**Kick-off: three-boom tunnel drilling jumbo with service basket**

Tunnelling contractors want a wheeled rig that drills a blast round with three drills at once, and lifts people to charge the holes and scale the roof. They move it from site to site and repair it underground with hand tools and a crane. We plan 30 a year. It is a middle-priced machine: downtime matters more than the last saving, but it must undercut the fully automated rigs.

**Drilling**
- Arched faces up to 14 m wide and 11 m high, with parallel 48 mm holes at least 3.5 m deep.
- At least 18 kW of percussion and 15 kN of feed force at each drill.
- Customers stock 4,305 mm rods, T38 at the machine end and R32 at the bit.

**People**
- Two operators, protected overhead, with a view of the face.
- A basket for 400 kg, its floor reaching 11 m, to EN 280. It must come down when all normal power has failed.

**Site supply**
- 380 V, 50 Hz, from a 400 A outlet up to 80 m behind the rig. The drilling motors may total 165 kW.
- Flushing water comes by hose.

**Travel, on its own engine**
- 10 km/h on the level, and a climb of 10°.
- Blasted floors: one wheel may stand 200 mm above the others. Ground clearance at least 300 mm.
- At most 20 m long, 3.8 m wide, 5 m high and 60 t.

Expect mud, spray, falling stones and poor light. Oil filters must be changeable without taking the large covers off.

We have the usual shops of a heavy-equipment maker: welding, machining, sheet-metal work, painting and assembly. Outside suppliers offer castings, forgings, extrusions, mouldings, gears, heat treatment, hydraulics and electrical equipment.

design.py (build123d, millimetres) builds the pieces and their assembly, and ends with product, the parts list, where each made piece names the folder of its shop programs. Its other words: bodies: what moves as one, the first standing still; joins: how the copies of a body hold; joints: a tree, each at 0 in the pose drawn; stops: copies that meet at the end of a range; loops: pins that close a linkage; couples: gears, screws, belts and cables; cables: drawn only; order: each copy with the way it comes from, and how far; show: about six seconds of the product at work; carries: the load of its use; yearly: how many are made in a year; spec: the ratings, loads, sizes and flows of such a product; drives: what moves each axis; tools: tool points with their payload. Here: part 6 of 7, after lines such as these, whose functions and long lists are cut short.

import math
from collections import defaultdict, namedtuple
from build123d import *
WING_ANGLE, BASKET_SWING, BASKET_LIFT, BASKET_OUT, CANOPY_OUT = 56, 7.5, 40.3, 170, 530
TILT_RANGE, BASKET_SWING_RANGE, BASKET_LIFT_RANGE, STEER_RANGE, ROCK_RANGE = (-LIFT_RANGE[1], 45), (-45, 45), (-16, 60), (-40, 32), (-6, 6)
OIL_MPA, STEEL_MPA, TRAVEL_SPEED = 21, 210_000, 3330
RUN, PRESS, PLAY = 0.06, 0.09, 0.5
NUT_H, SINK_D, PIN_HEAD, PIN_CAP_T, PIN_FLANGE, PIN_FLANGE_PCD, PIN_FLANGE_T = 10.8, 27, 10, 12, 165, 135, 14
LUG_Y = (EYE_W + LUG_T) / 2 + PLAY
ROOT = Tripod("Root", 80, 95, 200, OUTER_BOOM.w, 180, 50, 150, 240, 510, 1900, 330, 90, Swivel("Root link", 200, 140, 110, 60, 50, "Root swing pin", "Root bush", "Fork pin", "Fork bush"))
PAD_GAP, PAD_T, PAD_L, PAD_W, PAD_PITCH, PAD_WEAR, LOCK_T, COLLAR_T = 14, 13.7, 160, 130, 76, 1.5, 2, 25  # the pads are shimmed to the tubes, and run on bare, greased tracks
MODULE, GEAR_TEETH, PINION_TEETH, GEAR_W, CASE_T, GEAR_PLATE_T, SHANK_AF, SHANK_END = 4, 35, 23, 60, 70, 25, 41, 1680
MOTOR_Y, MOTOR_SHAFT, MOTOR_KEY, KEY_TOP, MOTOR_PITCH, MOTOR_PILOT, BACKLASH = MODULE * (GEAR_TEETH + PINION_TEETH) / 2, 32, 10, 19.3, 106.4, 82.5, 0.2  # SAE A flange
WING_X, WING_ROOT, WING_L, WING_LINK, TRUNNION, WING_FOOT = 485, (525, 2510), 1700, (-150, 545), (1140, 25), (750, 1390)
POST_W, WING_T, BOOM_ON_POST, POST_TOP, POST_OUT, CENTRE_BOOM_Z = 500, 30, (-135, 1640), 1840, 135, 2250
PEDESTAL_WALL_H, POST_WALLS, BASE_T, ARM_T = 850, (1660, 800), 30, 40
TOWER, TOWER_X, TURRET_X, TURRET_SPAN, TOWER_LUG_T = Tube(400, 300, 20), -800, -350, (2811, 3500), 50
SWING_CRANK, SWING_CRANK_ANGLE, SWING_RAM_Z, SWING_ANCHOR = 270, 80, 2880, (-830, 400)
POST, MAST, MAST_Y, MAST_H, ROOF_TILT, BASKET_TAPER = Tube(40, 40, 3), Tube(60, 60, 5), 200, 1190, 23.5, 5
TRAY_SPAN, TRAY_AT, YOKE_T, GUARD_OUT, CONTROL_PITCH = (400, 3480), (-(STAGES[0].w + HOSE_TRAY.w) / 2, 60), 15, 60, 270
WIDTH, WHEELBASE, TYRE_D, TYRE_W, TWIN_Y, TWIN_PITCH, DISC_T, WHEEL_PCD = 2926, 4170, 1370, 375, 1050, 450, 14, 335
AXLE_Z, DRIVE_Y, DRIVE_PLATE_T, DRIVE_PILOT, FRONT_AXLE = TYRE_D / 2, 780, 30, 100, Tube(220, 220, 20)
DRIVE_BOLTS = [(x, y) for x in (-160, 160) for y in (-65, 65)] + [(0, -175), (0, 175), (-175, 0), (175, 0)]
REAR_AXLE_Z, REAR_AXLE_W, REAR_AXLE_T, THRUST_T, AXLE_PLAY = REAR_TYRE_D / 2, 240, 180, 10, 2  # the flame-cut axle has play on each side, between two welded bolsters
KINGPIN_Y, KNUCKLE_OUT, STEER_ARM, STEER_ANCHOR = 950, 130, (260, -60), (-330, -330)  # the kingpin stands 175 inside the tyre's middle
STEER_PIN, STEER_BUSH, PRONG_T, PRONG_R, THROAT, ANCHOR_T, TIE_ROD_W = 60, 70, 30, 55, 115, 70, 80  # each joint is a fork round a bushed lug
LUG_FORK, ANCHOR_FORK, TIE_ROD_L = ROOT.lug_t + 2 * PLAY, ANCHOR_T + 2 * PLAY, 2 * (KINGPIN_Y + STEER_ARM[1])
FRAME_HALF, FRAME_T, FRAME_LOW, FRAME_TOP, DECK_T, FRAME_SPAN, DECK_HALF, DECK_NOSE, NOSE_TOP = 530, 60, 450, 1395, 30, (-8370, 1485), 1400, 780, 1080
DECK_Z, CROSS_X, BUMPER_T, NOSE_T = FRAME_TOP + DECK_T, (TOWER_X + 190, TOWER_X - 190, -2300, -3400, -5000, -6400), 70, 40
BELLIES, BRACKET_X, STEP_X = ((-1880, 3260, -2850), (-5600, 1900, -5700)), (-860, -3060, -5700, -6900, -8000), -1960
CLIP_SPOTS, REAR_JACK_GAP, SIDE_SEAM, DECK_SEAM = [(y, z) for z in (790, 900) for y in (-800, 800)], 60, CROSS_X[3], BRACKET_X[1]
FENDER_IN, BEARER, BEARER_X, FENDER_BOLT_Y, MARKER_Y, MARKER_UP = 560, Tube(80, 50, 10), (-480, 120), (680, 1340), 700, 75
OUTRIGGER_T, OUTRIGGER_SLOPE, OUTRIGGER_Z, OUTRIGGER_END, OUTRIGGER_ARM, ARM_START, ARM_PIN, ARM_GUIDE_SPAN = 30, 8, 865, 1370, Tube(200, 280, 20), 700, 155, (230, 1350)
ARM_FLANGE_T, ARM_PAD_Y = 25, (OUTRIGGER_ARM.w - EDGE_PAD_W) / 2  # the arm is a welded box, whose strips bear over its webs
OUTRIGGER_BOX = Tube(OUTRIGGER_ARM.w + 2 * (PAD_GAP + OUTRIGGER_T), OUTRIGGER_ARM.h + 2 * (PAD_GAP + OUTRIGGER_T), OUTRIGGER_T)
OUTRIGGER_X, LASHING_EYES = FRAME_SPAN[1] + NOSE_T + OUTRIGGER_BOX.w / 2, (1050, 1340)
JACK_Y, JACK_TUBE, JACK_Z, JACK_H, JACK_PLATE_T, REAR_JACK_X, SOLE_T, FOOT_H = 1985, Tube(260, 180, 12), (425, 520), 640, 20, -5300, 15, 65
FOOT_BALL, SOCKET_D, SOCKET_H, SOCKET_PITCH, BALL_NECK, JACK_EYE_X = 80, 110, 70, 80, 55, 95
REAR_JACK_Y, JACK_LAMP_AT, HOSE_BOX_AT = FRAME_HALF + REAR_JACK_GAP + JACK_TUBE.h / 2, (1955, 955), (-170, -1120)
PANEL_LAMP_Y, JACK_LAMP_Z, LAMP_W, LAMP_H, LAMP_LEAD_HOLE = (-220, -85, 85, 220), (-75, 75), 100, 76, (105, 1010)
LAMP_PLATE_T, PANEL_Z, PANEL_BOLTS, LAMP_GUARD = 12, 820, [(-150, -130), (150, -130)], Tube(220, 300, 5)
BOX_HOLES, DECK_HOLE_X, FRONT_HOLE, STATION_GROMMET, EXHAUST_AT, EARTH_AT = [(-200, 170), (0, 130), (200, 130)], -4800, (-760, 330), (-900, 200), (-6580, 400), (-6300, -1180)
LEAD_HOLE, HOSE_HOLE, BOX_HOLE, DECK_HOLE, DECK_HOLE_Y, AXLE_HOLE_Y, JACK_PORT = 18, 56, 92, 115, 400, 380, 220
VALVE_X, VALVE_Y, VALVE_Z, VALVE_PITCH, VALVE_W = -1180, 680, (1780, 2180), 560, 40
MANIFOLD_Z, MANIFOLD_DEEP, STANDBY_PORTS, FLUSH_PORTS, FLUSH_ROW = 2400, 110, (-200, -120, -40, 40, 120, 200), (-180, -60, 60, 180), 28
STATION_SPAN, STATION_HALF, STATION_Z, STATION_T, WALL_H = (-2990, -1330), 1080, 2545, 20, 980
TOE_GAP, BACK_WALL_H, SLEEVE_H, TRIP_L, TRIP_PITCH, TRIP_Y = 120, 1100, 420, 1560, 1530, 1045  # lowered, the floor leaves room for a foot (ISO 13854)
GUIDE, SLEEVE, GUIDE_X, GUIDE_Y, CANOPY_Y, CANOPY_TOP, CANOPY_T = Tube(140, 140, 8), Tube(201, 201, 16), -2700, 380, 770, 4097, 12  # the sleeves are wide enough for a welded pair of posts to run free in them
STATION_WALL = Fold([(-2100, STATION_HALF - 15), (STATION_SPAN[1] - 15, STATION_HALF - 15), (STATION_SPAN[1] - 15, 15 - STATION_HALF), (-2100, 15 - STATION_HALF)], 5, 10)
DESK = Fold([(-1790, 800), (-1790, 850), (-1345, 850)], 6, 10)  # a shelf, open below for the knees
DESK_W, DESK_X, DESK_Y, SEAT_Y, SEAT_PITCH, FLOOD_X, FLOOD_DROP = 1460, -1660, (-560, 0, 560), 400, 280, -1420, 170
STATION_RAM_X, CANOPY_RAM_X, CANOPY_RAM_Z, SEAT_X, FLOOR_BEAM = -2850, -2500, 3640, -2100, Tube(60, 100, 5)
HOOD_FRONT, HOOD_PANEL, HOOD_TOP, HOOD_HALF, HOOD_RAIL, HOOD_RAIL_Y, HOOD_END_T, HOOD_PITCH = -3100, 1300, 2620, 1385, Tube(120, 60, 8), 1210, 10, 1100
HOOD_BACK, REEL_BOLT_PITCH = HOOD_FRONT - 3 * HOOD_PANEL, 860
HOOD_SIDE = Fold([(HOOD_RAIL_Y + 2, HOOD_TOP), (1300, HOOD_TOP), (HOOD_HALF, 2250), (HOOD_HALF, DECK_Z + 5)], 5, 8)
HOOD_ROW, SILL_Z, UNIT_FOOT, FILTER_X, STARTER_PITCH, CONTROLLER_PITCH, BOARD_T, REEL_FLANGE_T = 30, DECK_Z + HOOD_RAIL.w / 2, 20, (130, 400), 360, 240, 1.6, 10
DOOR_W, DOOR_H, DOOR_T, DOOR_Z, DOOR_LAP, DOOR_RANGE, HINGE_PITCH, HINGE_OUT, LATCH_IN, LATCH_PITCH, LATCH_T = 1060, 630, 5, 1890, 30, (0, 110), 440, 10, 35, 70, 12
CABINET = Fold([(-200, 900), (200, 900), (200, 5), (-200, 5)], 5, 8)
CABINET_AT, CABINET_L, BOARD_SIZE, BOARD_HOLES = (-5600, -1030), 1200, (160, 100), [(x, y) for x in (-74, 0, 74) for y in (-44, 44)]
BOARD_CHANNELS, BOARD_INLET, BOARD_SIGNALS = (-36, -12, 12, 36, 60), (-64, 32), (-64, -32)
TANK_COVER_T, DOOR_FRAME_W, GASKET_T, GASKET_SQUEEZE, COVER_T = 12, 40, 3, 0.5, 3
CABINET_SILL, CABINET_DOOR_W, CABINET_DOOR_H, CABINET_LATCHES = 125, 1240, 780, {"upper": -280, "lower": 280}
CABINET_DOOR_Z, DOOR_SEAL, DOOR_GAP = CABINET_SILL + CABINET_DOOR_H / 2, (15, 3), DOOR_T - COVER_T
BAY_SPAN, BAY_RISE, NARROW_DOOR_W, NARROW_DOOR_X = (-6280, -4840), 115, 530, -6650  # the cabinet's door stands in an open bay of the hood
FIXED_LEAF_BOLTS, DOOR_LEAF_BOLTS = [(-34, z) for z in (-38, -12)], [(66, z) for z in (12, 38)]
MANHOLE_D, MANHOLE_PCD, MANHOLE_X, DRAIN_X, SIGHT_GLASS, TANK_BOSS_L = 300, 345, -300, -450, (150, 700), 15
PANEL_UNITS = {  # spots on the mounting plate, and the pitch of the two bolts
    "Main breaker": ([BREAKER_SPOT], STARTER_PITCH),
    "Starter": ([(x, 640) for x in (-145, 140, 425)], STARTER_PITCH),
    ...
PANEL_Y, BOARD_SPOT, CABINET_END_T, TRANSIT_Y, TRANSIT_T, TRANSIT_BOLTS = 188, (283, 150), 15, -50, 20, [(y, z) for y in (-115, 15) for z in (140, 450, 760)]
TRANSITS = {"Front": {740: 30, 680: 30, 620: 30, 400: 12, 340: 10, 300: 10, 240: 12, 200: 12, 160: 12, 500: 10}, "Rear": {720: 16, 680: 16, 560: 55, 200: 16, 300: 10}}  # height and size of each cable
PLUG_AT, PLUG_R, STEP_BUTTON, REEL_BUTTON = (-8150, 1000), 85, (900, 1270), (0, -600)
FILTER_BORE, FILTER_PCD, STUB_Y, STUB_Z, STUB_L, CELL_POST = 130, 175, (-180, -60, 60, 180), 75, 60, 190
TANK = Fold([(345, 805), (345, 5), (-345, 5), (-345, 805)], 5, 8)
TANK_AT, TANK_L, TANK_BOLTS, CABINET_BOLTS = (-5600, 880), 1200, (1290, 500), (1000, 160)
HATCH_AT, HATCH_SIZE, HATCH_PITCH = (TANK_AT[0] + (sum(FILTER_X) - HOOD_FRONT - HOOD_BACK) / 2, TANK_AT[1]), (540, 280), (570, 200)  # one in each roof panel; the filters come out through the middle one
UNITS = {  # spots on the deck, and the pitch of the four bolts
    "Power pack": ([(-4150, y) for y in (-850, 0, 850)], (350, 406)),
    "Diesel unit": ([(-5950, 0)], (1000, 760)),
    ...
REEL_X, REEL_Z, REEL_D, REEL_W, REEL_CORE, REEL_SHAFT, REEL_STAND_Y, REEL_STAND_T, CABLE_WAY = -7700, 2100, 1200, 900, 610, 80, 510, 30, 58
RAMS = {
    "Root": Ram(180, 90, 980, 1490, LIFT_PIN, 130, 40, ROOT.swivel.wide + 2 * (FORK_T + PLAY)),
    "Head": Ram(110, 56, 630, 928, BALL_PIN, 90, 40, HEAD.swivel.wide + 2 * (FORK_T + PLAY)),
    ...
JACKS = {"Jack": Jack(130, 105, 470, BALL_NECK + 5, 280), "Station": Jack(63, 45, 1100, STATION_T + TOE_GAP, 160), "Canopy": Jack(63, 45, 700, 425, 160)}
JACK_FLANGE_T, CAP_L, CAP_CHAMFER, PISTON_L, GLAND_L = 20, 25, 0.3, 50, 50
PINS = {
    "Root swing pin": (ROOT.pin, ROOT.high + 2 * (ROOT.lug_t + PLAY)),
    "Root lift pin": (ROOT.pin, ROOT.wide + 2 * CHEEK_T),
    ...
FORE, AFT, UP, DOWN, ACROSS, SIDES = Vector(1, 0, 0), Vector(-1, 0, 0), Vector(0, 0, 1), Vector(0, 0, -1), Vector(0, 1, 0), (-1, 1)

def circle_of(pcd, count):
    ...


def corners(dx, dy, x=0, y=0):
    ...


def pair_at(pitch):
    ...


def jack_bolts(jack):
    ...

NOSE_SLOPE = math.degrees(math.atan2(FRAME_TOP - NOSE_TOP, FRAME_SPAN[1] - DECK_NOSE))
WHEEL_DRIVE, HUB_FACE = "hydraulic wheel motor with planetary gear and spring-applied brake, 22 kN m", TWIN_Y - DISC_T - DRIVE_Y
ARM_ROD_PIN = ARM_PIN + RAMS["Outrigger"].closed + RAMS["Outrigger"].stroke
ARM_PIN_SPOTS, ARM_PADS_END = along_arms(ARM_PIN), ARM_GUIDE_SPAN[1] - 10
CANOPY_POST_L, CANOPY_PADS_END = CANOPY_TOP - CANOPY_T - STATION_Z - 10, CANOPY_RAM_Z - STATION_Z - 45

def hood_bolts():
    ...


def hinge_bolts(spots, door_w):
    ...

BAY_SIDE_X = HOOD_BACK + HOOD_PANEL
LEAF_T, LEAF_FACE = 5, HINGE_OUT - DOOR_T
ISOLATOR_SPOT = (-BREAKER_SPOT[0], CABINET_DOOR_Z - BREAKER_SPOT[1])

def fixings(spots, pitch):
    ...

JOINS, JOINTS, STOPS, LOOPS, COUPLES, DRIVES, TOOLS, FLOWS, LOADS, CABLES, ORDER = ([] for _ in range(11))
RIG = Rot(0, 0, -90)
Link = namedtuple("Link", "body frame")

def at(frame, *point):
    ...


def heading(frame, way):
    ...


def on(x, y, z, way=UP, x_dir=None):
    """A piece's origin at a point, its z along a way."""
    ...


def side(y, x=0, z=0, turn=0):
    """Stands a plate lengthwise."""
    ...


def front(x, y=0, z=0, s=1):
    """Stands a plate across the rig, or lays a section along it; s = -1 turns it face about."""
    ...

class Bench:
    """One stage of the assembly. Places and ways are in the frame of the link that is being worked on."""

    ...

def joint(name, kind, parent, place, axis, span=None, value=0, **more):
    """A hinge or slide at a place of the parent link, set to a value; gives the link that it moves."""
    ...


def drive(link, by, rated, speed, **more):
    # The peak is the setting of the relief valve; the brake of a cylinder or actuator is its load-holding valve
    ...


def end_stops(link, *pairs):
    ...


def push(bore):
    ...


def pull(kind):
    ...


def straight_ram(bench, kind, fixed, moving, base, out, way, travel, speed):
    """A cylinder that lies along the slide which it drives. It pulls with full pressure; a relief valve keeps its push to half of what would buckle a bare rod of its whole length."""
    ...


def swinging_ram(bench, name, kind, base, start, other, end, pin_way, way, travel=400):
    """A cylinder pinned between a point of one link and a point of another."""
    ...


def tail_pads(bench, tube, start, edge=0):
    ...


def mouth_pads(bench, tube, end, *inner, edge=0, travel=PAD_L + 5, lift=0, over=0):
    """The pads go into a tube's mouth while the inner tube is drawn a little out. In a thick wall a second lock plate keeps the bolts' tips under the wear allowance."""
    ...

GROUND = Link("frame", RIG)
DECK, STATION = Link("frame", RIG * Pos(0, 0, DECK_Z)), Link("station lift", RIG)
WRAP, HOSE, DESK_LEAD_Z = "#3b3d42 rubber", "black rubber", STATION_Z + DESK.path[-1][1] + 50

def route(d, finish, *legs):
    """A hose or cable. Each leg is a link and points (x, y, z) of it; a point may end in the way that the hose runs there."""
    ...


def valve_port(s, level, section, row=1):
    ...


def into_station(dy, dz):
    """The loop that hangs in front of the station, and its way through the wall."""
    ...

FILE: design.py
def power_cables():
    box = Link("frame", DECK.frame * Pos(*CABINET_AT))
    (breaker,), starters, (earth,), controllers, (charger,), (relay,) = (spots for spots, _ in PANEL_UNITS.values())
    terminal = lambda spot, deep, dx=0, dz=0, way=-ACROSS: (spot[0] + dx, PANEL_Y - deep, spot[1] + dz, way)
    leave = lambda s, z: [(s * (CABINET_L / 2 + out), TRANSIT_Y, z, FORE * s) for out in (0, CABINET_END_T + TRANSIT_T + 10)]
    jumper = lambda d, a, b, y: route(d, HOSE, (box, a, ((a[0] + b[0]) / 2, y, (a[2] + b[2]) / 2), (*b[:3], ACROSS)))
    coil = lambda k: terminal(BOARD_SPOT, 25, BOARD_CHANNELS[k], BOARD_INLET[1])
    ahead, behind = (list(heights) for heights in TRANSITS.values())
    route(55, HOSE, (box, terminal(breaker, 170, 40, -80), *leave(-1, behind[2])), (DECK, (-6550, -1200, 400), (HOOD_BACK, -1200, 280, AFT)), (GROUND, (REEL_X + 130, -REEL_STAND_Y - 280, REEL_Z, AFT)))
    route(55, HOSE, (Link("cable reel", RIG * side(0, REEL_X, REEL_Z)), (REEL_CORE / 2, 0, 200, AFT), (0, 0, REEL_W / 2, UP), (0, 0, REEL_STAND_Y + REEL_STAND_T / 2 + GEAR_PLATE_T, UP)))
    route(10, HOSE, (box, terminal(controllers[-1], 50, -50, 40), (-200, -30, behind[4], AFT), *leave(-1, behind[4])), (DECK, (-6550, -1255, 320), (HOOD_BACK, -1255, 350, AFT)), (GROUND, (REEL_X + 40, -REEL_STAND_Y - 445, REEL_Z, AFT)))  # the reel's limit switch
    route(55, HOSE, (DECK, (PLUG_AT[0] - 100, PLUG_AT[1], PLUG_R, AFT), (FRAME_SPAN[0] - 50, 780, PLUG_R, -ACROSS), (-8300, 420, 250)), (GROUND, (REEL_X - REEL_CORE / 2 - 165, 350, REEL_Z, UP)))
    jumper(16, terminal(breaker, 170, -90, -130), terminal(earth, 22, 0, 60), -10)
    route(16, HOSE, (box, terminal(earth, 22, 0, -30), *leave(-1, behind[3])), (DECK, (EARTH_AT[0], EARTH_AT[1] + 55, 10, -ACROSS)))
    jumper(10, terminal(breaker, 170, 90, -140), terminal(charger, 70, -40, 80), -60)
    for k, (starter, z, (x, y)) in enumerate(zip(starters, ahead, UNITS["Power pack"][0])):
        jumper(30, terminal(breaker, 170, 80, 20 + 45 * k), terminal(starter, 170, -80, 130), -70 - 40 * k)
        jumper(6, coil(k), terminal(starter, 170, 0, -140), -10)
        jumper(6, terminal(starter, 170, 40, -140), terminal(relay, 115, 0, 35), -25)
        route(30, HOSE, (box, terminal(starter, 170, 40, z - starter[1] - 30), *leave(1, z)), (DECK, (-4720, y / 2 - 480, 850), (x - 330, y - 40, 760), (x - 100, y, 650, FORE)))
    for k, z, name in zip((3, 4), behind, ("Water pump", "Compressor")):
        jumper(6, coil(k), terminal(breaker, 170, 30 * k - 120, -140), -40)
        x, y = UNITS[name][0][0]
        route(16, HOSE, (box, terminal(breaker, 170, -60, z - breaker[1]), *leave(-1, z)), (DECK, (-6380, -1000, 900, UP), *[(-6400, -800, 1040, ACROSS), (-6400, 700, 1040, ACROSS)] * (y > 0), (-6520, y, 1040, AFT), (x, y, 680 if y < 0 else 900, DOWN)))
    (cell_x, cell_y), (diesel_x, _), (spare_x, spare_y) = (UNITS[name][0][-1] for name in ("Battery", "Diesel unit", "Emergency pump"))
    for s, finish, z, top in zip((1, -1), ("red rubber", HOSE), ahead[4:], (280, 260)):
        post = (cell_x, s * (cell_y + CELL_POST), top, DOWN)
        route(10, finish, (box, terminal(charger, 70, 40, z - 270), *leave(1, z)), (DECK, (-4800, -700, 720), (-4400, -450, 780, FORE), (cell_x - 200, s * 430, 830), post))
        route(18, finish, (DECK, (diesel_x + 400, s * 220, 400, ACROSS * s), (-5200, s * 400, 650, FORE), (cell_x - 250, s * 430, 560, FORE), post))
        jumper(6, terminal(charger, 70, -50, 10 * s), terminal(relay, 115, 10 * s, 20), 50)
        route(14, finish, (DECK, (spare_x + 15 * s, spare_y - 80, 310, UP), (cell_x + 50, cell_y + CELL_POST + 90, 400 - 20 * s, -ACROSS), *[(cell_x + 70, -cell_y, 420, -ACROSS)] * (s < 0), post))
    route(18, HOSE, (DECK, (cell_x, CELL_POST - cell_y, 260, UP), (cell_x, 0, 330), (cell_x, cell_y - CELL_POST, 260, DOWN)))
    for k, controller in enumerate(controllers):
        jumper(6, terminal(charger, 70, -50, -80 + 12 * k), terminal(controller, 50, 0, -70), 40 - 8 * k)
        jumper(6, terminal(relay, 115, -10, -8 * k), terminal(controller, 50, 40, 70), 60 - 8 * k)
    jumper(6, terminal(relay, 115, 10, -35), terminal(BOARD_SPOT, 25, *BOARD_INLET), 60)
    jumper(8, terminal(BOARD_SPOT, 25, *BOARD_SIGNALS), terminal(controllers[-1], 50, 50, -40), 100)
    jumper(6, terminal(breaker, 170, 40, -140), terminal(relay, 115, -10, 35), -25)
    route(6, HOSE, (box, terminal(earth, 22, 0, 20), (earth[0] + 60, -120, 120), (-300, -170, 30, FORE), (400, -170, 30, FORE), (520, -150, 150, UP)),
          (Link("cabinet door", box.frame), (520, CABINET.path[0][0] - CABINET.t - DOOR_GAP, 230, -ACROSS)))  # the door's earth strap
    step_x, step_y, step_z, reel_y, reel_z = STEP_X + STEP_BUTTON[0] + 36, DECK_HALF + 5, STEP_BUTTON[1], REEL_STAND_Y + 40, REEL_Z + REEL_BUTTON[1]
    for s in SIDES:
        route(10, HOSE, (GROUND, (step_x, s * step_y, step_z, FORE), (-830, s * (step_y + 15), step_z + 60), (-900, s * (step_y + 10), DECK_Z + 20), (-950, s * 1250, DECK_Z + 60), valve_port(s, 0, 10, -1)))
        route(6, HOSE, (STATION, (sum(STATION_SPAN) / 2 + TRIP_L / 2 - 30, s * TRIP_Y, STATION_Z - 45, FORE), (STATION_SPAN[1] + 20, s * TRIP_Y, STATION_Z, UP), (STATION_SPAN[1] + 10, s * 950, STATION_Z + 120, ACROSS * -s),
                        (STATION_SPAN[1] + 20, STATION_GROMMET[0] + 40, STATION_Z + 170), (STATION_WALL.path[1][0], STATION_GROMMET[0], STATION_Z + STATION_GROMMET[1] + 15, AFT), (DESK_X + 30, -850, DESK_LEAD_Z - 100, UP), (DESK_X + 30, DESK_Y[0] - 115, DESK_LEAD_Z, ACROSS)))
    route(10, HOSE, (box, terminal(relay, 115, 10, 0), *leave(1, ahead[-1])), (DECK, (-4880, -1150, 800, UP), (-5100, -1180, 930, AFT), (-6250, -1180, 930, AFT), (HOOD_BACK, -1150, 340, AFT)), (GROUND, (REEL_X + 36, -reel_y, reel_z, AFT)))
    route(10, HOSE, (GROUND, (REEL_X - 36, -reel_y, reel_z, AFT), *((REEL_X - 540, s * 400, DECK_Z + 6, ACROSS) for s in SIDES), (REEL_X - 36, reel_y, reel_z, FORE)))
    route(12, HOSE, (box, terminal(controllers[0], 50, 0, 70), (-200, -20, ahead[3], FORE), *leave(1, ahead[3])), (DECK, (-4860, -800, 450, ACROSS), (diesel_x + 800, -140, 480, ACROSS)))
    for k, (controller, z) in enumerate(zip(controllers[1:], ahead[6:])):
        start = [(box, terminal(controller, 50), (controller[0] + 150, TRANSIT_Y, z, FORE), *leave(1, z)), (DECK, (-4600, -1230, z), (HOOD_FRONT, -1250, z - 60, FORE), (-1700, -1250, z - 60, FORE))]
        if k < 2:
            across = [(VALVE_X + 700, -600, DECK_Z + 150), (VALVE_X + 700, 600, DECK_Z + 150)] * k
            route(12, HOSE, *start, (GROUND, (VALVE_X + 330, -1150, DECK_Z + 150), *across, valve_port(SIDES[k], 0, 1, -1)))
            route(12, HOSE, (GROUND, *((VALVE_X + 55, SIDES[k] * (VALVE_Y - 175), level - s * 130) for s, level in zip(SIDES, VALVE_Z))))
        else:
            route(12, HOSE, *start, *into_station(-11, 0), (STATION, (DESK_X, STATION_GROMMET[0], DESK_LEAD_Z - 100, UP), (DESK_X, DESK_Y[0] - 115, DESK_LEAD_Z, ACROSS)))
    route(12, HOSE, (GROUND, *((VALVE_X + 45, -VALVE_Y - 200, z) for z in (VALVE_Z[1] + 130, MANIFOLD_Z - 55))))  # the coils of the flushing valves
    for a, b in zip(DESK_Y, DESK_Y[1:]):
        route(12, HOSE, (STATION, (DESK_X, a + 115, DESK_LEAD_Z), (DESK_X, b - 115, DESK_LEAD_Z)))


# ---------------------------------------------------------------- The rig


def flange_ram(bench, kind, fixed, moving, place, out, way, speed):
    """A flanged cylinder whose barrel is on the first link, at a place of the bench's frame."""
    jack, frame = JACKS[kind], bench.link.frame
    pair = [bench.copy(f"{kind} barrel", place, Link(fixed.body, frame)), bench.copy(f"{kind} rod", place * Pos(0, 0, JACK_FLANGE_T + jack.tip + out), Link(moving.body, frame))]
    bench.step(pair, way, jack.stroke + 200)
    slide = fixed if kind == "Station" else moving
    end_stops(slide, pair)
    drive(slide, pair, push(jack.bore), speed)


def jack_housing(bench, place, way, onto):
    """At a place whose origin is the underside of the jack's plate."""
    housing = bench.put("Jack housing", place * on(0, 0, JACK_PLATE_T, UP, FORE * way.Y), way=way, weld=onto)
    bench.put("Jack plate", place * Pos(0, 0, JACK_PLATE_T / 2), way=way, weld=housing)
    bench.put("Jack cap", place * Pos(0, 0, JACK_PLATE_T + JACK_H + 6), way=way, weld=housing)
    bench.put("Cable eye", place * Pos(JACK_EYE_X, 0, JACK_PLATE_T + JACK_H + 12))
    return housing


def fit_jack(bench, name, x, y, z):
    jack, carrier = JACKS["Jack"], bench.link
    out = z - JACK_FLANGE_T - jack.tip - FOOT_H
    leg = joint(name, "slide", carrier, Pos(x, y, out), DOWN, (0, jack.stroke), out)
    sole = Link(joint(f"{name} foot", "ball", leg, Pos(0, 0, FOOT_H), UP, slack=True).body, leg.frame)  # it tilts to the floor until the socket meets the neck
    flange_ram(bench, "Jack", carrier, leg, on(x, y, z, DOWN), out, DOWN, 40)
    bench.steps[-1]["put"] = [*bench.steps[-1]["put"], bench.copy("Jack socket", link=sole)]
    bench.screw("Bolt m16x40", on(x, y, z - JACK_FLANGE_T, DOWN), *jack_bolts(jack))
    foot = Bench(sole.body, sole)
    foot.put("Foot boss", weld=foot.put("Foot sole", on(0, 0, SOLE_T / 2, DOWN)))
    bench.to(sole).take(foot, DOWN, 100)
    bench.screw("Countersunk m12x25", on(0, 0, PAD_WEAR, DOWN), *pair_at(SOCKET_PITCH))
    bench.to(carrier)


def weld_frame(bench):
    back, nose = FRAME_SPAN
    sides = []
    for half, (middle, *_), stations in zip(("Front", "Rear"), BELLIES, (CROSS_X[:4], CROSS_X[4:])):
        wall = bench.put(f"{half} frame side", side(FRAME_T / 2 - FRAME_HALF), way=AFT, weld=sides[:1])
        inside = bench.put("Cross plate", *(front(x) for x in stations), way=ACROSS, weld=wall)
        inside += bench.put(f"{half} belly", Pos(middle, 0, FRAME_LOW + DECK_T / 2), way=DOWN, weld=wall)
        if half == "Rear":
            inside += bench.put("Axle bolster", *(front(s * ((REAR_AXLE_W + FRAME_T) / 2 + AXLE_PLAY) - WHEELBASE) for s in SIDES), way=ACROSS, weld=wall)
        sides += wall + bench.put(f"{half} frame side", side(FRAME_HALF - FRAME_T / 2), way=ACROSS, weld=inside + sides[1:])
    walls, rear_walls = sides[:2], sides[2:]
    axle = bench.put("Front axle", side(DRIVE_Y - DRIVE_PLATE_T, 0, AXLE_Z), way=ACROSS, travel=1400, weld=walls)
    bench.put("Frame nose", front(nose + NOSE_T / 2), way=FORE, weld=walls)
    bench.put("Bumper", front(back - BUMPER_T / 2), way=AFT, weld=rear_walls)
    for s, wall, rear_wall in zip(SIDES, walls, rear_walls):
        out = ACROSS * s
        bench.put("Drive plate", side(s * (DRIVE_Y - DRIVE_PLATE_T / 2), 0, AXLE_Z), way=out, weld=axle)
        for x in BRACKET_X:
            bench.put("Deck bracket", front(x, s=s), way=out, weld=[wall if x > SIDE_SEAM else rear_wall])
        bench.put("Wing foot lug", *(front(WING_X + k * (PINS["Wing foot pin"][1] - WING_T) / 2, s=s) for k in SIDES), way=out, weld=[wall])
        spacer = bench.put("Jack spacer", side(s * (FRAME_HALF + REAR_JACK_GAP / 2), REAR_JACK_X, JACK_Z[1] + 360), way=out, weld=[rear_wall])
        jack_housing(bench, Pos(REAR_JACK_X, s * REAR_JACK_Y, JACK_Z[1]), out, spacer)
    deck = bench.put("Front deck", Pos(0, 0, DECK_Z - DECK_T / 2), weld=walls)
    rear_deck = bench.put("Rear deck", Pos(0, 0, DECK_Z - DECK_T / 2), weld=rear_walls + deck)
    bench.put("Nose cover", Pos(DECK_NOSE, 0, FRAME_TOP) * Rot(0, NOSE_SLOPE, 0) * Pos(0, 0, 10), weld=walls)
    bench.put("Side step", *(side(s * (DECK_HALF - 25), STEP_X) for s in SIDES), way=DOWN, weld=deck)
    bench.put("Fender bearer", *(side(0, x, DECK_Z + BEARER.h / 2) for x in BEARER_X), weld=deck)
    bench.put("Valve panel", *(front(VALVE_X - 10, s * VALVE_Y) for s in SIDES), weld=deck)
    tower = bench.put("Tower", Pos(TOWER_X, 0, DECK_Z), weld=deck)
    bench.put("Tower cap", Pos(TOWER_X, 0, TURRET_SPAN[1] + 86), weld=tower)
    bench.put("Tower lug", *(Pos(TURRET_X, 0, z + s * (TOWER_LUG_T / 2 + PLAY)) for s, z in zip(SIDES, TURRET_SPAN)), way=FORE, weld=tower)
    bench.put("Swing anchor", *(Pos(TURRET_X, 0, SWING_RAM_Z + s * LUG_Y) for s in SIDES), way=AFT, weld=tower)
    weld_pedestal(bench, deck)
    bench.put("Station guide", *(Pos(GUIDE_X, s * GUIDE_Y, DECK_Z) for s in SIDES), weld=deck)
    ends = bench.put("Hood end", front(HOOD_FRONT + HOOD_END_T / 2), front(HOOD_BACK - HOOD_END_T / 2), weld=rear_deck)
    bench.put("Hood rail", *(front(HOOD_BACK, s * HOOD_RAIL_Y, HOOD_TOP - HOOD_RAIL.h / 2) for s in SIDES), weld=ends)
    for s in SIDES:
        bench.put("Hood rail", front(HOOD_BACK, s * (HOOD_HALF - HOOD_RAIL.h / 2), SILL_Z) * Rot(0, 0, -90 * s), way=ACROSS * s, weld=ends)
    for s in SIDES:
        bench.grommets(DECK_HOLE, DECK_T, Pos(0, 0, DECK_Z), deck, (FRONT_HOLE[0], s * FRONT_HOLE[1]))
        bench.then(ACROSS * (s * 1500))
        bench.grommets(DECK_HOLE, DECK_T, Pos(0, 0, DECK_Z), rear_deck, (DECK_HOLE_X, s * DECK_HOLE_Y))
        bench.grommets(HOSE_HOLE, FRONT_AXLE.wall, Pos(0, 0, AXLE_Z + FRONT_AXLE.h / 2), axle, (0, s * AXLE_HOLE_Y))
        bench.then(FORE * 250, DOWN * 700)


def fit_wheel_drive(bench, name, place):
    """A wheel drive in the pilot bore of a plate, at a place whose z points outward."""
    wheel = joint(name, "hinge", bench.link, place, UP)
    pair = [bench.copy("Drive case", place), bench.copy("Drive hub", link=wheel)]
    bench.step(pair, heading(place, UP))
    bench.screw_round("Bolt m20x55", place * on(0, 0, -DRIVE_PLATE_T, DOWN), 500, *DRIVE_BOLTS)
    drive(wheel, pair, 22000, round(math.degrees(TRAVEL_SPEED / wheel.frame.position.Z)))
    return wheel


def fit_wheels(bench, wheel, twin):
    """The inner wheel is dished over its drive; a twin stands back to back with it."""
    face, pieces = HUB_FACE + DISC_T, ("Wheel rim", "Tyre") if twin else ("Rear rim", "Rear tyre")
    for spot in [on(0, 0, face, DOWN)] + [Pos(0, 0, face)] * twin:
        bench.to(wheel).step([bench.copy(piece, spot) for piece in pieces], UP, 700)
    bench.screw("Bolt m20x55" if twin else "Bolt m20x40", Pos(0, 0, face + DISC_T * twin), *circle_of(WHEEL_PCD, 10))
    bench.to(GROUND)

def fit_rear_axle(bench):
    """It rocks on a lengthwise pin, so that all four wheels keep their load on a blasted floor."""
    axle = joint("rear axle", "hinge", GROUND, Pos(-WHEELBASE, 0, REAR_AXLE_Z), FORE, ROCK_RANGE, holds_by="load")
    beam, knuckles, wheels, arm_z = Bench("rear axle", axle), {}, [], (ROOT.high + ROOT.lug_t) / 2 + PLAY
    slab = beam.put("Rear axle")
    anchor = beam.put("Steering anchor", Pos(0, STEER_ANCHOR[1], (REAR_AXLE_T + ANCHOR_T) / 2), weld=slab)
    beam.bushes("Steering bush", Pos(*STEER_ANCHOR, arm_z), ROOT.lug_t, anchor)
    beam.bushes("Main bush", front(0), REAR_AXLE_W, slab)
    for s in SIDES:
        beam.bushes("Root bush", Pos(0, s * KINGPIN_Y, 0), REAR_AXLE_T, slab)
    bench.to(axle).take(beam, DOWN)
    bench.pin("Pendulum pin", front(0, s=-1), DOWN * 700)
    bench.then(AFT * 40, DOWN * 700, steps=2)
    end_stops(axle, *([*slab, f"Rear frame side-{k}"] for k in (1, 2)))
    for s, tag in zip(SIDES, ("left", "right")):
        knuckles[s] = joint("steering" if s > 0 else "left knuckle", "hinge", axle, Pos(0, s * KINGPIN_Y, 0), UP, STEER_RANGE if s > 0 else None)
        knuckle, seat = Bench(f"{tag} knuckle", knuckles[s]), on(0, s * KNUCKLE_OUT, 0, ACROSS * s)
        disc_copy = knuckle.put("Drive plate", seat * Pos(0, 0, -DRIVE_PLATE_T / 2))
        seats = [on(0, 0, -k * arm_z, UP * (k * s), FORE * k) for k in SIDES]
        for k, lug in zip(SIDES, knuckle.put("Knuckle lug", *seats, way=ACROSS * -s, weld=disc_copy)):
            knuckle.bushes("Steering bush", Pos(k * STEER_ARM[0], s * STEER_ARM[1], -k * arm_z), ROOT.lug_t, [lug])
        wheels.append(fit_wheel_drive(knuckle, f"{tag} rear wheel", seat))
        for k in SIDES:
            bench.to(axle).put("Kingpin washer", Pos(0, s * KINGPIN_Y, k * (REAR_AXLE_T + THRUST_T) / 2), way=ACROSS * s, travel=700)
        bench.to(knuckles[s]).take(knuckle, ACROSS * s)
        bench.pin("Root swing pin", Pos())
        bench.then(AFT * 800, DOWN * 700, steps=2)
    tie = joint("tie rod", "hinge", knuckles[1], Pos(*STEER_ARM, -arm_z), UP)
    LOOPS.append({"between": [tie.body, knuckles[-1].body], "at": list(at(tie.frame, 0, -TIE_ROD_L, 0)), "axis": [0, 0, 1]})
    rod = Bench("tie rod", tie)
    bar = rod.put("Tie rod", front(0, -TIE_ROD_L / 2))
    for k in SIDES:
        rod.put("Tie rod prong", *(on(0, y, k * (LUG_FORK + PRONG_T) / 2, UP, ACROSS * s) for s, y in zip(SIDES, (0, -TIE_ROD_L))), way=UP * k, weld=bar)
    bench.to(tie).take(rod, FORE, 2 * STEER_PIN)
    bench.then(DOWN * 700)
    for s in SIDES:
        bench.to(knuckles[s]).pin("Steering pin", on(STEER_ARM[0], s * STEER_ARM[1], -arm_z, DOWN), FORE * 150, DOWN * 800)
    arm = (-STEER_ARM[0], STEER_ARM[1], arm_z)
    pair = swinging_ram(bench.to(axle), "steering ram", "Steering", axle, (*STEER_ANCHOR, arm_z), knuckles[1], arm, DOWN, AFT, 2 * STEER_PIN)
    bench.then(UP * 110, FORE * (2 * STEER_PIN), ACROSS * -2600)
    drive(knuckles[1], pair, pull("Steering") * 0.16, 12)  # on its shortest lever
    bench.pin("Wing foot pin", on(*STEER_ANCHOR, arm_z, DOWN), ACROSS * -350, DOWN * 800)
    bench.to(knuckles[1]).pin("Steering pin", on(*arm, DOWN), AFT * 150, DOWN * 800)
    for wheel in wheels:
        fit_wheels(bench, wheel, False)


def fit_running_gear(bench):
    for s, tag in zip(SIDES, ("left", "right")):
        fit_jack(bench, f"{tag} rear jack", REAR_JACK_X, s * REAR_JACK_Y, JACK_Z[1])
        fit_wheels(bench, fit_wheel_drive(bench, f"{tag} front wheel", on(0, s * DRIVE_Y, AXLE_Z, ACROSS * s)), True)
    fit_rear_axle(bench)


def fit_outriggers():
    bench, half = Bench("outrigger beam", GROUND), OUTRIGGER_BOX.w / 2
    slopes = {s: Pos(OUTRIGGER_X, 0, OUTRIGGER_Z) * Rot(0, 0, 90 * s) * Rot(0, OUTRIGGER_SLOPE, 0) for s in SIDES}
    back = bench.put("Outrigger back", front(OUTRIGGER_X - half + OUTRIGGER_T / 2))
    between = bench.put("Arm guide", *(slopes[s] * Pos(0, 0, k * (OUTRIGGER_BOX.h - OUTRIGGER_T) / 2) for s in SIDES for k in SIDES), way=FORE, weld=back)
    for s, guide in zip(SIDES, between[1::2]):
        bench.put("Lashing eye", *(slopes[s] * front(x, -s * 65, OUTRIGGER_BOX.h / 2) for x in LASHING_EYES), way=FORE, weld=[guide])
    between += bench.put("Outrigger lid", *(Pos(OUTRIGGER_X, 0, 1165) * Rot(0, 0, 90 * s) * Rot(0, 13.5, 0) * Pos(530, 0, 0) for s in SIDES), way=FORE, weld=back)
    bench.put("Outrigger face", front(OUTRIGGER_X + half - OUTRIGGER_T / 2), way=FORE, weld=between)
    bench.grommets(DECK_HOLE, OUTRIGGER_T, front(OUTRIGGER_X - half, s=-1), back, *((s * LAMP_LEAD_HOLE[0], LAMP_LEAD_HOLE[1]) for s in SIDES))
    for s, tag in zip(SIDES, ("left", "right")):
        stroke, track = RAMS["Outrigger"].stroke, Link("frame", RIG * slopes[s])
        arm = joint(f"{tag} outrigger", "slide", track, Pos(-stroke, 0, 0), FORE, (0, stroke), stroke)
        leg = Bench(f"{tag} outrigger", arm)
        sole = leg.put("Arm flange", Pos(0, 0, (ARM_FLANGE_T - OUTRIGGER_ARM.h) / 2))
        webs = leg.put("Arm web", *(side(k * (OUTRIGGER_ARM.w - OUTRIGGER_ARM.wall) / 2) for k in SIDES), weld=sole)
        tube = webs + leg.put("Arm flange", Pos(0, 0, (OUTRIGGER_ARM.h - ARM_FLANGE_T) / 2), weld=webs)
        housing = jack_housing(leg.to(Link(arm.body, RIG)), Pos(OUTRIGGER_X, s * JACK_Y, JACK_Z[0]), ACROSS * s, tube)
        face = front(OUTRIGGER_X + JACK_TUBE.w / 2 + LAMP_PLATE_T, s * JACK_LAMP_AT[0], JACK_LAMP_AT[1])
        guard = leg.put("Lamp guard", face, way=FORE, weld=leg.put("Jack lamp plate", face * Pos(0, 0, -LAMP_PLATE_T / 2), way=FORE, weld=housing))
        leg.grommets(LEAD_HOLE, LAMP_GUARD.wall, face * on(-s * LAMP_GUARD.w / 2, 0, 24, AFT * s), guard, *((z, 0) for z in JACK_LAMP_Z))
        leg.put("Work lamp", *(face * Pos(0, z, 0) for z in JACK_LAMP_Z), way=FORE)
        fit_jack(leg, f"{tag} front jack", OUTRIGGER_X, s * JACK_Y, JACK_Z[0])
        straight_ram(leg.to(arm), "Outrigger", track, arm, on(ARM_PIN, 0, 0, FORE, UP), stroke, AFT, 1200, 80)
        leg.insert("Arm pin", side((OUTRIGGER_ARM.w - 1) / 2, ARM_ROD_PIN), travel=220, press=webs)
        tail_pads(leg, OUTRIGGER_ARM, ARM_START, ARM_PAD_Y)
        bench.to(track).take(leg, FORE, 1400)
        mouth_pads(bench, OUTRIGGER_BOX, ARM_PADS_END, edge=ARM_PAD_Y, travel=240, lift=300)
        bench.pin("Outrigger pin", on(ARM_PIN, 0, 0, ACROSS * s))
    face = front(OUTRIGGER_X + half + LAMP_PLATE_T, 0, PANEL_Z)
    bench.to(GROUND).put("Lamp panel", face * Pos(0, 0, -LAMP_PLATE_T / 2), way=FORE)
    bench.screw("Bolt m10x25", face, *PANEL_BOLTS)
    bench.put("Work lamp", *(face * Pos(y, 0, 0) for y in PANEL_LAMP_Y), way=FORE)
    bench.put("Cable eye", *(front(OUTRIGGER_X + half, *spot) for spot in CLIP_SPOTS), way=FORE)
    return bench


CABINET_FACE = side(CABINET.path[0][0] - CABINET.t, 0, CABINET_DOOR_Z, 180)


def fit_cabinet():
    bench = Bench("cabinet", Link("frame", RIG * Pos(*CABINET_AT, DECK_Z)))
    shell, panel, over_sill = bench.put("Cabinet shell", front(0)), side(PANEL_Y), (UP * 75, ACROSS * -300)
    bench.insert("Mounting plate", panel * Pos(0, 0, -6), end=1, travel=450, weld=shell)
    for s in SIDES:
        bench.put("Cabinet end", front(s * (CABINET_L + CABINET_END_T) / 2), way=FORE * s, weld=shell)
    bench.put("Cabinet frame", CABINET_FACE * Pos(0, 0, -CABINET.t / 2), way=-ACROSS, weld=shell)
    for s, end in zip((1, -1), TRANSITS):
        wall = s * (CABINET_L / 2 + CABINET_END_T)
        bench.put(f"{end} transit", front(wall + s * TRANSIT_T / 2), way=FORE * s)
        bench.screw("Bolt m10x35", front(wall + s * TRANSIT_T, s=s), *((s * y, z) for y, z in TRANSIT_BOLTS))
    for piece, (spots, pitch) in PANEL_UNITS.items():
        bench.insert(piece, *(panel * Pos(*spot, 0) for spot in spots), end=1, travel=200 if pitch < STARTER_PITCH else 450)
        bench.screw("Bolt m8x16", panel * Pos(0, 0, 5), *fixings(spots, pitch))
        if pitch < STARTER_PITCH:
            bench.steps[-1]["travel"] = 200
            bench.then(*over_sill, steps=2)
    board = panel * Pos(*BOARD_SPOT, 10)
    bench.insert("Board spacer", *(board * Pos(*spot, -10) for spot in BOARD_HOLES), end=1, travel=200)
    bench.insert("Stop board", board, end=1, travel=200)
    bench.then(*over_sill, steps=2)
    bench.screw("Screw m3x6", board * Pos(0, 0, BOARD_T), *BOARD_HOLES)
    bench.then(ACROSS * -200, *over_sill)
    return bench


def fit_tank():
    bench = Bench("tank", Link("frame", RIG * Pos(*TANK_AT, DECK_Z + SOLE_T)))
    shell, top = bench.put("Tank shell", front(0)), TANK.path[0][1]
    ends = [bench.put(piece, front(s * (TANK_L + TANK.t) / 2), way=FORE * s, weld=shell)[0] for s, piece in zip(SIDES, ("Tank back", "Tank front"))]
    bench.put("Tank stub", *(front(TANK_L / 2 + TANK.t, y, STUB_Z) for y in STUB_Y), way=FORE, weld=ends[1:])
    bench.put("Tank lid", Pos(0, 0, top + 6), weld=shell + ends)
    bench.put("Tank foot", *(Pos(0, s * TANK_BOLTS[1] / 2, -SOLE_T / 2) for s in SIDES), way=DOWN, weld=shell)
    for piece, face, wall in (("Sight glass", front(-TANK_L / 2 - TANK.t, *SIGHT_GLASS, -1), ends[:1]), ("Drain plug", on(DRAIN_X, 0, 0, DOWN), shell)):
        bench.insert("Tank boss", face * Pos(0, 0, TANK_BOSS_L / 2), end=1, weld=wall)
        bench.insert(piece, face * Pos(0, 0, TANK_BOSS_L), end=1)
    cover = Pos(MANHOLE_X, 0, top + 12 + GASKET_T - GASKET_SQUEEZE + TANK_COVER_T)
    bench.put("Tank gasket", Pos(MANHOLE_X, 0, top + 12 + GASKET_T / 2))
    bench.put("Tank cover", cover * Pos(0, 0, -TANK_COVER_T / 2))
    bench.screw("Bolt m10x25", cover, *circle_of(MANHOLE_PCD, 8))
    bench.put("Oil filter", *(Pos(x, 0, top + 12) for x in FILTER_X))
    for x in FILTER_X:
        bench.screw("Bolt m10x25", Pos(x, 0, top + 25), *circle_of(FILTER_PCD, 4))
    return bench


def fit_reel():
    reel = joint("cable reel", "hinge", GROUND, side(0, REEL_X, REEL_Z), UP)
    bench, still = Bench("cable reel", reel), Link("frame", reel.frame)
    core, face = bench.put("Reel core"), REEL_STAND_Y + REEL_STAND_T / 2 + GEAR_PLATE_T
    ends = [Pos(), Rot(0, 180, 0)]
    for end, stub in zip(ends, ("Cable stub", "Reel stub")):
        flange = bench.insert("Reel flange", end * Pos(0, 0, (REEL_W + REEL_FLANGE_T) / 2), end=1, weld=core)
        bench.insert(stub, end * Pos(0, 0, REEL_W / 2 + REEL_FLANGE_T), end=1, weld=flange)
    coil = bench.put("Trailing cable")
    bench.steps[-1] = {"put": coil, "in_place": "wound"}
    for end, tag in zip(ends, ("left", "right")):
        stand, seat = Bench(f"{tag} reel stand", still), end * on(0, 0, face, DOWN)
        cheek = stand.put("Reel stand", end * Pos(0, 0, REEL_STAND_Y))
        stand.put("Reel foot", end * on(0, DECK_Z - REEL_Z + UNIT_FOOT / 2, REEL_STAND_Y, ACROSS), way=-ACROSS, weld=cheek)
        stand.insert("Motor plate", end * Pos(0, 0, face - GEAR_PLATE_T / 2), end=1, weld=cheek)
        stand.bushes("Reel bush", end * on(0, 0, REEL_STAND_Y, DOWN), REEL_STAND_T, cheek)
        stand.insert("Stop button", end * Pos(*REEL_BUTTON, REEL_STAND_Y + REEL_STAND_T / 2), end=1)
        bench.to(still).take(stand, heading(end, UP))
        unit = [bench.copy("Slip rings", seat)] if tag == "left" else [bench.copy("Motor case", seat), bench.copy("Motor shaft", seat, reel)]
        bench.step(unit, heading(end, UP))
        bench.screw("Screw m12x35", end * Pos(0, 0, face + 15), *fixings([(0, 0)], MOTOR_PITCH))
        bench.steps[-1]["travel"] = 400
    drive(reel, unit, 450, 120, brake=False)
    return bench


def hang_door(bench, name, piece, width, lap, t, closes_on, latches):
    """A door on the bench's link, with its hinges on -x and its latches, by name and height, on +x."""
    wall, pivot, outside = bench.link, on(-width / 2 - HINGE_OUT, 0, HINGE_OUT, ACROSS), Pos(0, 0, DOOR_T)
    door = Link(joint(name, "hinge", wall, pivot, DOWN, DOOR_RANGE, after=dict.fromkeys(latches, 90)).body, wall.frame)
    leaf, entry = Bench(name, door), JOINTS[-1]
    sheet = leaf.put(piece, outside * Pos(0, 0, -t / 2))
    for latch_name, z in latches.items():
        knob = outside * Pos(width / 2 - lap - LATCH_IN, z)
        latch = joint(latch_name, "hinge", door, knob, UP, (0, 90))
        lock = JOINTS[-1]["holds_by"] = [leaf.copy("Latch case", knob), leaf.copy("Latch handle", link=latch)]
        leaf.step(lock, UP, 60)
        leaf.screw("Bolt m6x16", knob * Pos(0, 0, LATCH_T), *fixings([(0, 0)], LATCH_PITCH))
        end_stops(latch, lock)
    bench.take(leaf, AFT, 25)
    bench.then(UP * 400)
    for k in SIDES:
        hinge = entry["holds_by"] = [bench.copy(f"Hinge {part} leaf", pivot * Pos(0, 0, k * HINGE_PITCH / 2), link) for part, link in (("pin", wall), ("eye", door))]
        bench.step(hinge, UP, 60)
    for link, face, bolts in ((wall, Pos(), FIXED_LEAF_BOLTS), (door, outside, DOOR_LEAF_BOLTS)):
        bench.to(link).screw("Bolt m6x16", face * Pos(0, 0, LEAF_T), *hinge_bolts(bolts, width))
    end_stops(door, sheet + closes_on, hinge)


def fit_hood_side(name, x, s):
    """A side panel with its service door, which opens without tools."""
    sheet, door, width, door_x = ("Bay side", "Narrow door", NARROW_DOOR_W, NARROW_DOOR_X) if x == BAY_SIDE_X else ("Hood side", "Hood door", DOOR_W, x)
    bench = Bench(f"{name} panel", GROUND)
    panel = bench.put(sheet, front(x, s=s))
    bench.to(Link("frame", RIG * on(door_x, s * (HOOD_HALF + HOOD_SIDE.t), DOOR_Z, ACROSS * s, AFT * s)))
    hang_door(bench, name, door, width, DOOR_LAP, DOOR_T, panel, {f"{name} latch": 0})
    return bench


def fit_cabinet_door(bench):
    seal = bench.to(Link("frame", DECK.frame * Pos(*CABINET_AT) * CABINET_FACE)).put("Cabinet gasket", glue=["Cabinet frame-1"])
    hang_door(bench, "cabinet door", "Cabinet door", CABINET_DOOR_W, DOOR_FRAME_W, COVER_T, seal, {f"{place} cabinet latch": z for place, z in CABINET_LATCHES.items()})
    handle = Pos(*ISOLATOR_SPOT, DOOR_T) * Rot(0, 0, 180)
    bench.insert("Isolator handle", handle, end=1, travel=500)
    bench.screw("Bolt m6x16", handle * Pos(0, 0, LATCH_T), *pair_at(LATCH_PITCH))
    bench.to(GROUND)


def fit_power(bench):
    over_sill = HOOD_RAIL.w + 25
    bench.put("Earth lug", Pos(*EARTH_AT, DECK_Z))
    bench.screw("Bolt m16x40", Pos(*EARTH_AT, DECK_Z + 5))
    for piece, (spots, pitch) in UNITS.items():
        for x, y in spots:
            unit = bench.put(piece, Pos(x, y, DECK_Z), travel=1300)
            bench.screw_round("Bolt m16x40", on(x, y, DECK_Z + UNIT_FOOT, UP, ACROSS), 60 if piece == "Power pack" else 5, *corners(*pitch[::-1]))
    bench.put("Terminal fuse", Pos(x, y + CELL_POST, DECK_Z + 240), clamp=unit)
    for unit, spot, pitch, foot in ((fit_tank(), TANK_AT, TANK_BOLTS, SOLE_T), (fit_cabinet(), CABINET_AT, CABINET_BOLTS, CABINET.t)):
        bench.take(unit, UP, over_sill)
        bench.then(ACROSS * spot[1])
        bench.screw("Bolt m16x40", Pos(*spot, DECK_Z + foot), *corners(*pitch))
    bench.then(UP * (CABINET_SILL + DOOR_FRAME_W), ACROSS * CABINET_AT[1])
    fit_cabinet_door(bench)
    middles, bolts = [HOOD_BACK + (k + 0.5) * HOOD_PANEL for k in range(3)], [HOOD_BACK + x for x in hood_bolts()]
    bench.put("Hood roof", *(Pos(x, 0, HOOD_TOP + HOOD_SIDE.t / 2) for x in middles))
    hatch = Pos(*HATCH_AT, HOOD_TOP + HOOD_SIDE.t + COVER_T)
    bench.put("Roof hatch", *(hatch * Pos(x, 0, -COVER_T / 2) for x in middles))
    bench.screw("Bolt m6x16", hatch, *(bolt for x in middles for bolt in corners(*HATCH_PITCH, x)))
    for s, tag, panels in ((-1, "left", {"rear": BAY_SIDE_X, "front": middles[-1]}), (1, "right", dict(zip(("rear", "middle", "front"), middles)))):
        for place, x in panels.items():
            bench.take(fit_hood_side(f"{tag} {place} door", x, s), ACROSS * s, 400)
        bench.screw("Bolt m8x16", on(0, s * (HOOD_HALF + HOOD_SIDE.t), SILL_Z + HOOD_ROW, ACROSS * s), *((x, 0) for x in bolts))
    bench.screw("Bolt m8x16", Pos(0, 0, HOOD_TOP + HOOD_SIDE.t), *((x, s * HOOD_RAIL_Y + k * HOOD_ROW) for x in bolts for s in SIDES for k in SIDES))
    bench.take(fit_reel(), UP)
    bench.screw("Bolt m16x40", Pos(REEL_X, 0, DECK_Z + UNIT_FOOT), *corners(REEL_BOLT_PITCH, 2 * REEL_STAND_Y))
    bench.put("Mains plug", Pos(*PLUG_AT, DECK_Z), rests=["Rear deck-1"])
    for s in SIDES:
        bench.insert("Stop button", on(STEP_X + STEP_BUTTON[0], s * (DECK_HALF - 15), STEP_BUTTON[1], ACROSS * s), end=1)
    banks = [(s * VALVE_Y, z) for s in SIDES for z in VALVE_Z]
    bench.put("Valve bank", *(front(VALVE_X, *spot) for spot in banks), way=FORE)
    for s, piece in zip(SIDES, ("Flushing valves", "Standby manifold")):
        banks.append((s * VALVE_Y, MANIFOLD_Z))
        bench.put(piece, front(VALVE_X, *banks[-1]), way=FORE)
    bench.screw("Bolt m16x40", front(VALVE_X + 20), *((y + k * VALVE_PITCH / 2, z) for y, z in banks for k in SIDES))
    bench.then(FORE * 150)


def fit_station():
    lift, top = JACKS["Station"].stroke - TOE_GAP, CANOPY_TOP + CANOPY_OUT - CANOPY_T
    upright = lambda link, y: Link(link.body, link.frame * on(GUIDE_X, y, 0, AFT, UP))
    station = joint("station lift", "slide", GROUND, Pos(0, 0, -lift), UP, (0, JACKS["Station"].stroke), lift)
    canopy = joint("canopy lift", "slide", station, Pos(0, 0, -CANOPY_OUT), UP, (0, JACKS["Canopy"].stroke), CANOPY_OUT)
    roof = Bench("canopy", canopy)
    sheet = roof.put("Canopy", side(0, 0, top))
    for s in SIDES:
        post = roof.put("Canopy post", Pos(GUIDE_X, s * CANOPY_Y, top - CANOPY_POST_L), way=DOWN, weld=sheet)
        tail_pads(roof.to(upright(canopy, s * CANOPY_Y)), GUIDE, top - CANOPY_POST_L)
        rib = roof.to(canopy).put("Canopy rib", side(s * CANOPY_Y, 0, top), way=DOWN, weld=sheet + post)
        roof.put("Flood plate", front(FLOOD_X - LAMP_PLATE_T / 2, s * CANOPY_Y, top), way=DOWN, weld=sheet + rib)
    roof.put("Flood lamp", *(front(FLOOD_X, s * CANOPY_Y, top - FLOOD_DROP) for s in SIDES), way=FORE)

    bench = Bench("station", station)
    floor = bench.put("Station floor", Pos(0, 0, STATION_Z - STATION_T / 2))
    bench.put("Guide sleeve", *(Pos(GUIDE_X, s * GUIDE_Y, STATION_Z) for s in SIDES), weld=floor)
    for s in SIDES:
        for end in (PAD_L + 10, SLEEVE_H):
            mouth_pads(bench.to(upright(station, s * GUIDE_Y)), SLEEVE, STATION_Z + end, travel=SLEEVE_H)
    sleeves = bench.to(station).put("Canopy sleeve", *(Pos(GUIDE_X, s * CANOPY_Y, STATION_Z) for s in SIDES), weld=floor)
    bench.put("Station beam", *(front(GUIDE_X + SLEEVE.w / 2, s * CANOPY_Y, STATION_Z + FLOOR_BEAM.h / 2) for s in SIDES), weld=floor)
    bench.put("Canopy bridge", Pos(CANOPY_RAM_X, 0, CANOPY_RAM_Z - DECK_T / 2), weld=sleeves)
    wall = bench.put("Station wall", Pos(0, 0, STATION_Z + WALL_H / 2), weld=floor)
    bench.put("Station rail", side(950, STATION_WALL.path[1][0] + STATION_WALL.t + MAST.w / 2, STATION_Z + WALL_H - MAST.h / 2), weld=wall)
    bench.put("Station back wall", Pos(0, 0, STATION_Z + BACK_WALL_H / 2), way=AFT, weld=floor)
    brackets = bench.put("Desk bracket", *(side(k * (DESK_W / 2 - 10), 0, STATION_Z) for k in (-1, 0, 1)), travel=600, weld=wall)
    bench.put("Station desk", side(0, 0, STATION_Z), weld=brackets + wall)
    underside = on(sum(STATION_SPAN) / 2, 0, STATION_Z - STATION_T, DOWN)
    bench.put("Trip edge", *(underside * Pos(0, s * TRIP_Y, 0) for s in SIDES), way=DOWN)
    bench.screw("Bolt m8x16", underside * Pos(0, 0, 5), *corners(TRIP_PITCH, 2 * TRIP_Y))
    bench.grommets(BOX_HOLE, STATION_WALL.t, front(STATION_WALL.path[1][0] + STATION_WALL.t, 0, STATION_Z), wall, STATION_GROMMET)
    desk = Pos(DESK_X, 0, STATION_Z + DESK.path[-1][1] + DESK.t) * Rot(0, 0, 90)
    bench.put("Control desk", *(desk * Pos(y, 0, 0) for y in DESK_Y))
    bench.screw("Bolt m6x16", desk * Pos(0, 0, 10), *((y + s * CONTROL_PITCH / 2, 0) for y in DESK_Y for s in SIDES))
    bench.put("Seat", *(Pos(SEAT_X, s * SEAT_Y, STATION_Z) for s in SIDES), travel=1100)
    bench.screw_round("Bolt m10x25", Pos(SEAT_X, 0, STATION_Z + 10), 150, *(bolt for s in SIDES for bolt in corners(SEAT_PITCH, SEAT_PITCH, 0, s * SEAT_Y)))
    flange_ram(bench, "Station", station, GROUND, on(STATION_RAM_X, 0, STATION_Z + JACK_FLANGE_T, DOWN), lift, UP, 60)
    bench.screw("Bolt m16x40", Pos(STATION_RAM_X, 0, STATION_Z + JACK_FLANGE_T), *jack_bolts(JACKS["Station"]))
    flange_ram(bench, "Canopy", station, canopy, Pos(CANOPY_RAM_X, 0, CANOPY_RAM_Z), CANOPY_OUT, UP, 60)
    bench.screw("Bolt m16x40", Pos(CANOPY_RAM_X, 0, CANOPY_RAM_Z + JACK_FLANGE_T), *jack_bolts(JACKS["Canopy"]))
    bench.take(roof, UP, 700)
    for s in SIDES:
        mouth_pads(bench.to(upright(station, s * CANOPY_Y)), SLEEVE, STATION_Z + CANOPY_PADS_END, travel=240, lift=100, over=250)
    bench.to(canopy).screw("Bolt m20x40", Pos(CANOPY_RAM_X, 0, top + CANOPY_T))
    return bench


def weld_pedestal(bench, deck):
    base_top = DECK_Z + BASE_T
    base = bench.put("Pedestal base", Pos(WING_X, 0, DECK_Z + BASE_T / 2), weld=deck)
    plates = bench.put("Pedestal plate", *(front(WING_X + s * (POST_W - WING_T) / 2) for s in SIDES), weld=base)
    for s in SIDES:
        bench.put("Pedestal wall", side(s * (FRAME_HALF - WING_T), WING_X, base_top + PEDESTAL_WALL_H / 2), travel=1800, weld=base + plates)
    bench.put("Pedestal rib", Pos(WING_X, 0, CENTRE_BOOM_Z - ROOT.drop), travel=1400, weld=plates)
    bench.put("Pedestal rib", Pos(WING_X, 0, base_top + PEDESTAL_WALL_H - WING_T / 2), travel=900, weld=plates)
    for s in SIDES:
        middle = front(WING_X, s * WING_ROOT[0], WING_ROOT[1])
        bench.bushes("Wing bush", middle, POST_W, bench.put("Wing boss", middle, way=FORE, travel=POST_W + 20, weld=plates))
    return bench


def flanged(bench, piece, spot, end):
    """A flanged pin through a wing arm's cheek, from the plus or minus end of z."""
    face = on(*spot, end * (POST_W / 2 + PLAY + ARM_T), UP * end)
    bench.insert(piece, face * Rot(180, 0, 0), travel=POST_W + 100)
    bench.screw("Screw m12x35", face * Pos(0, 0, PIN_FLANGE_T), *circle_of(PIN_FLANGE_PCD, 4))
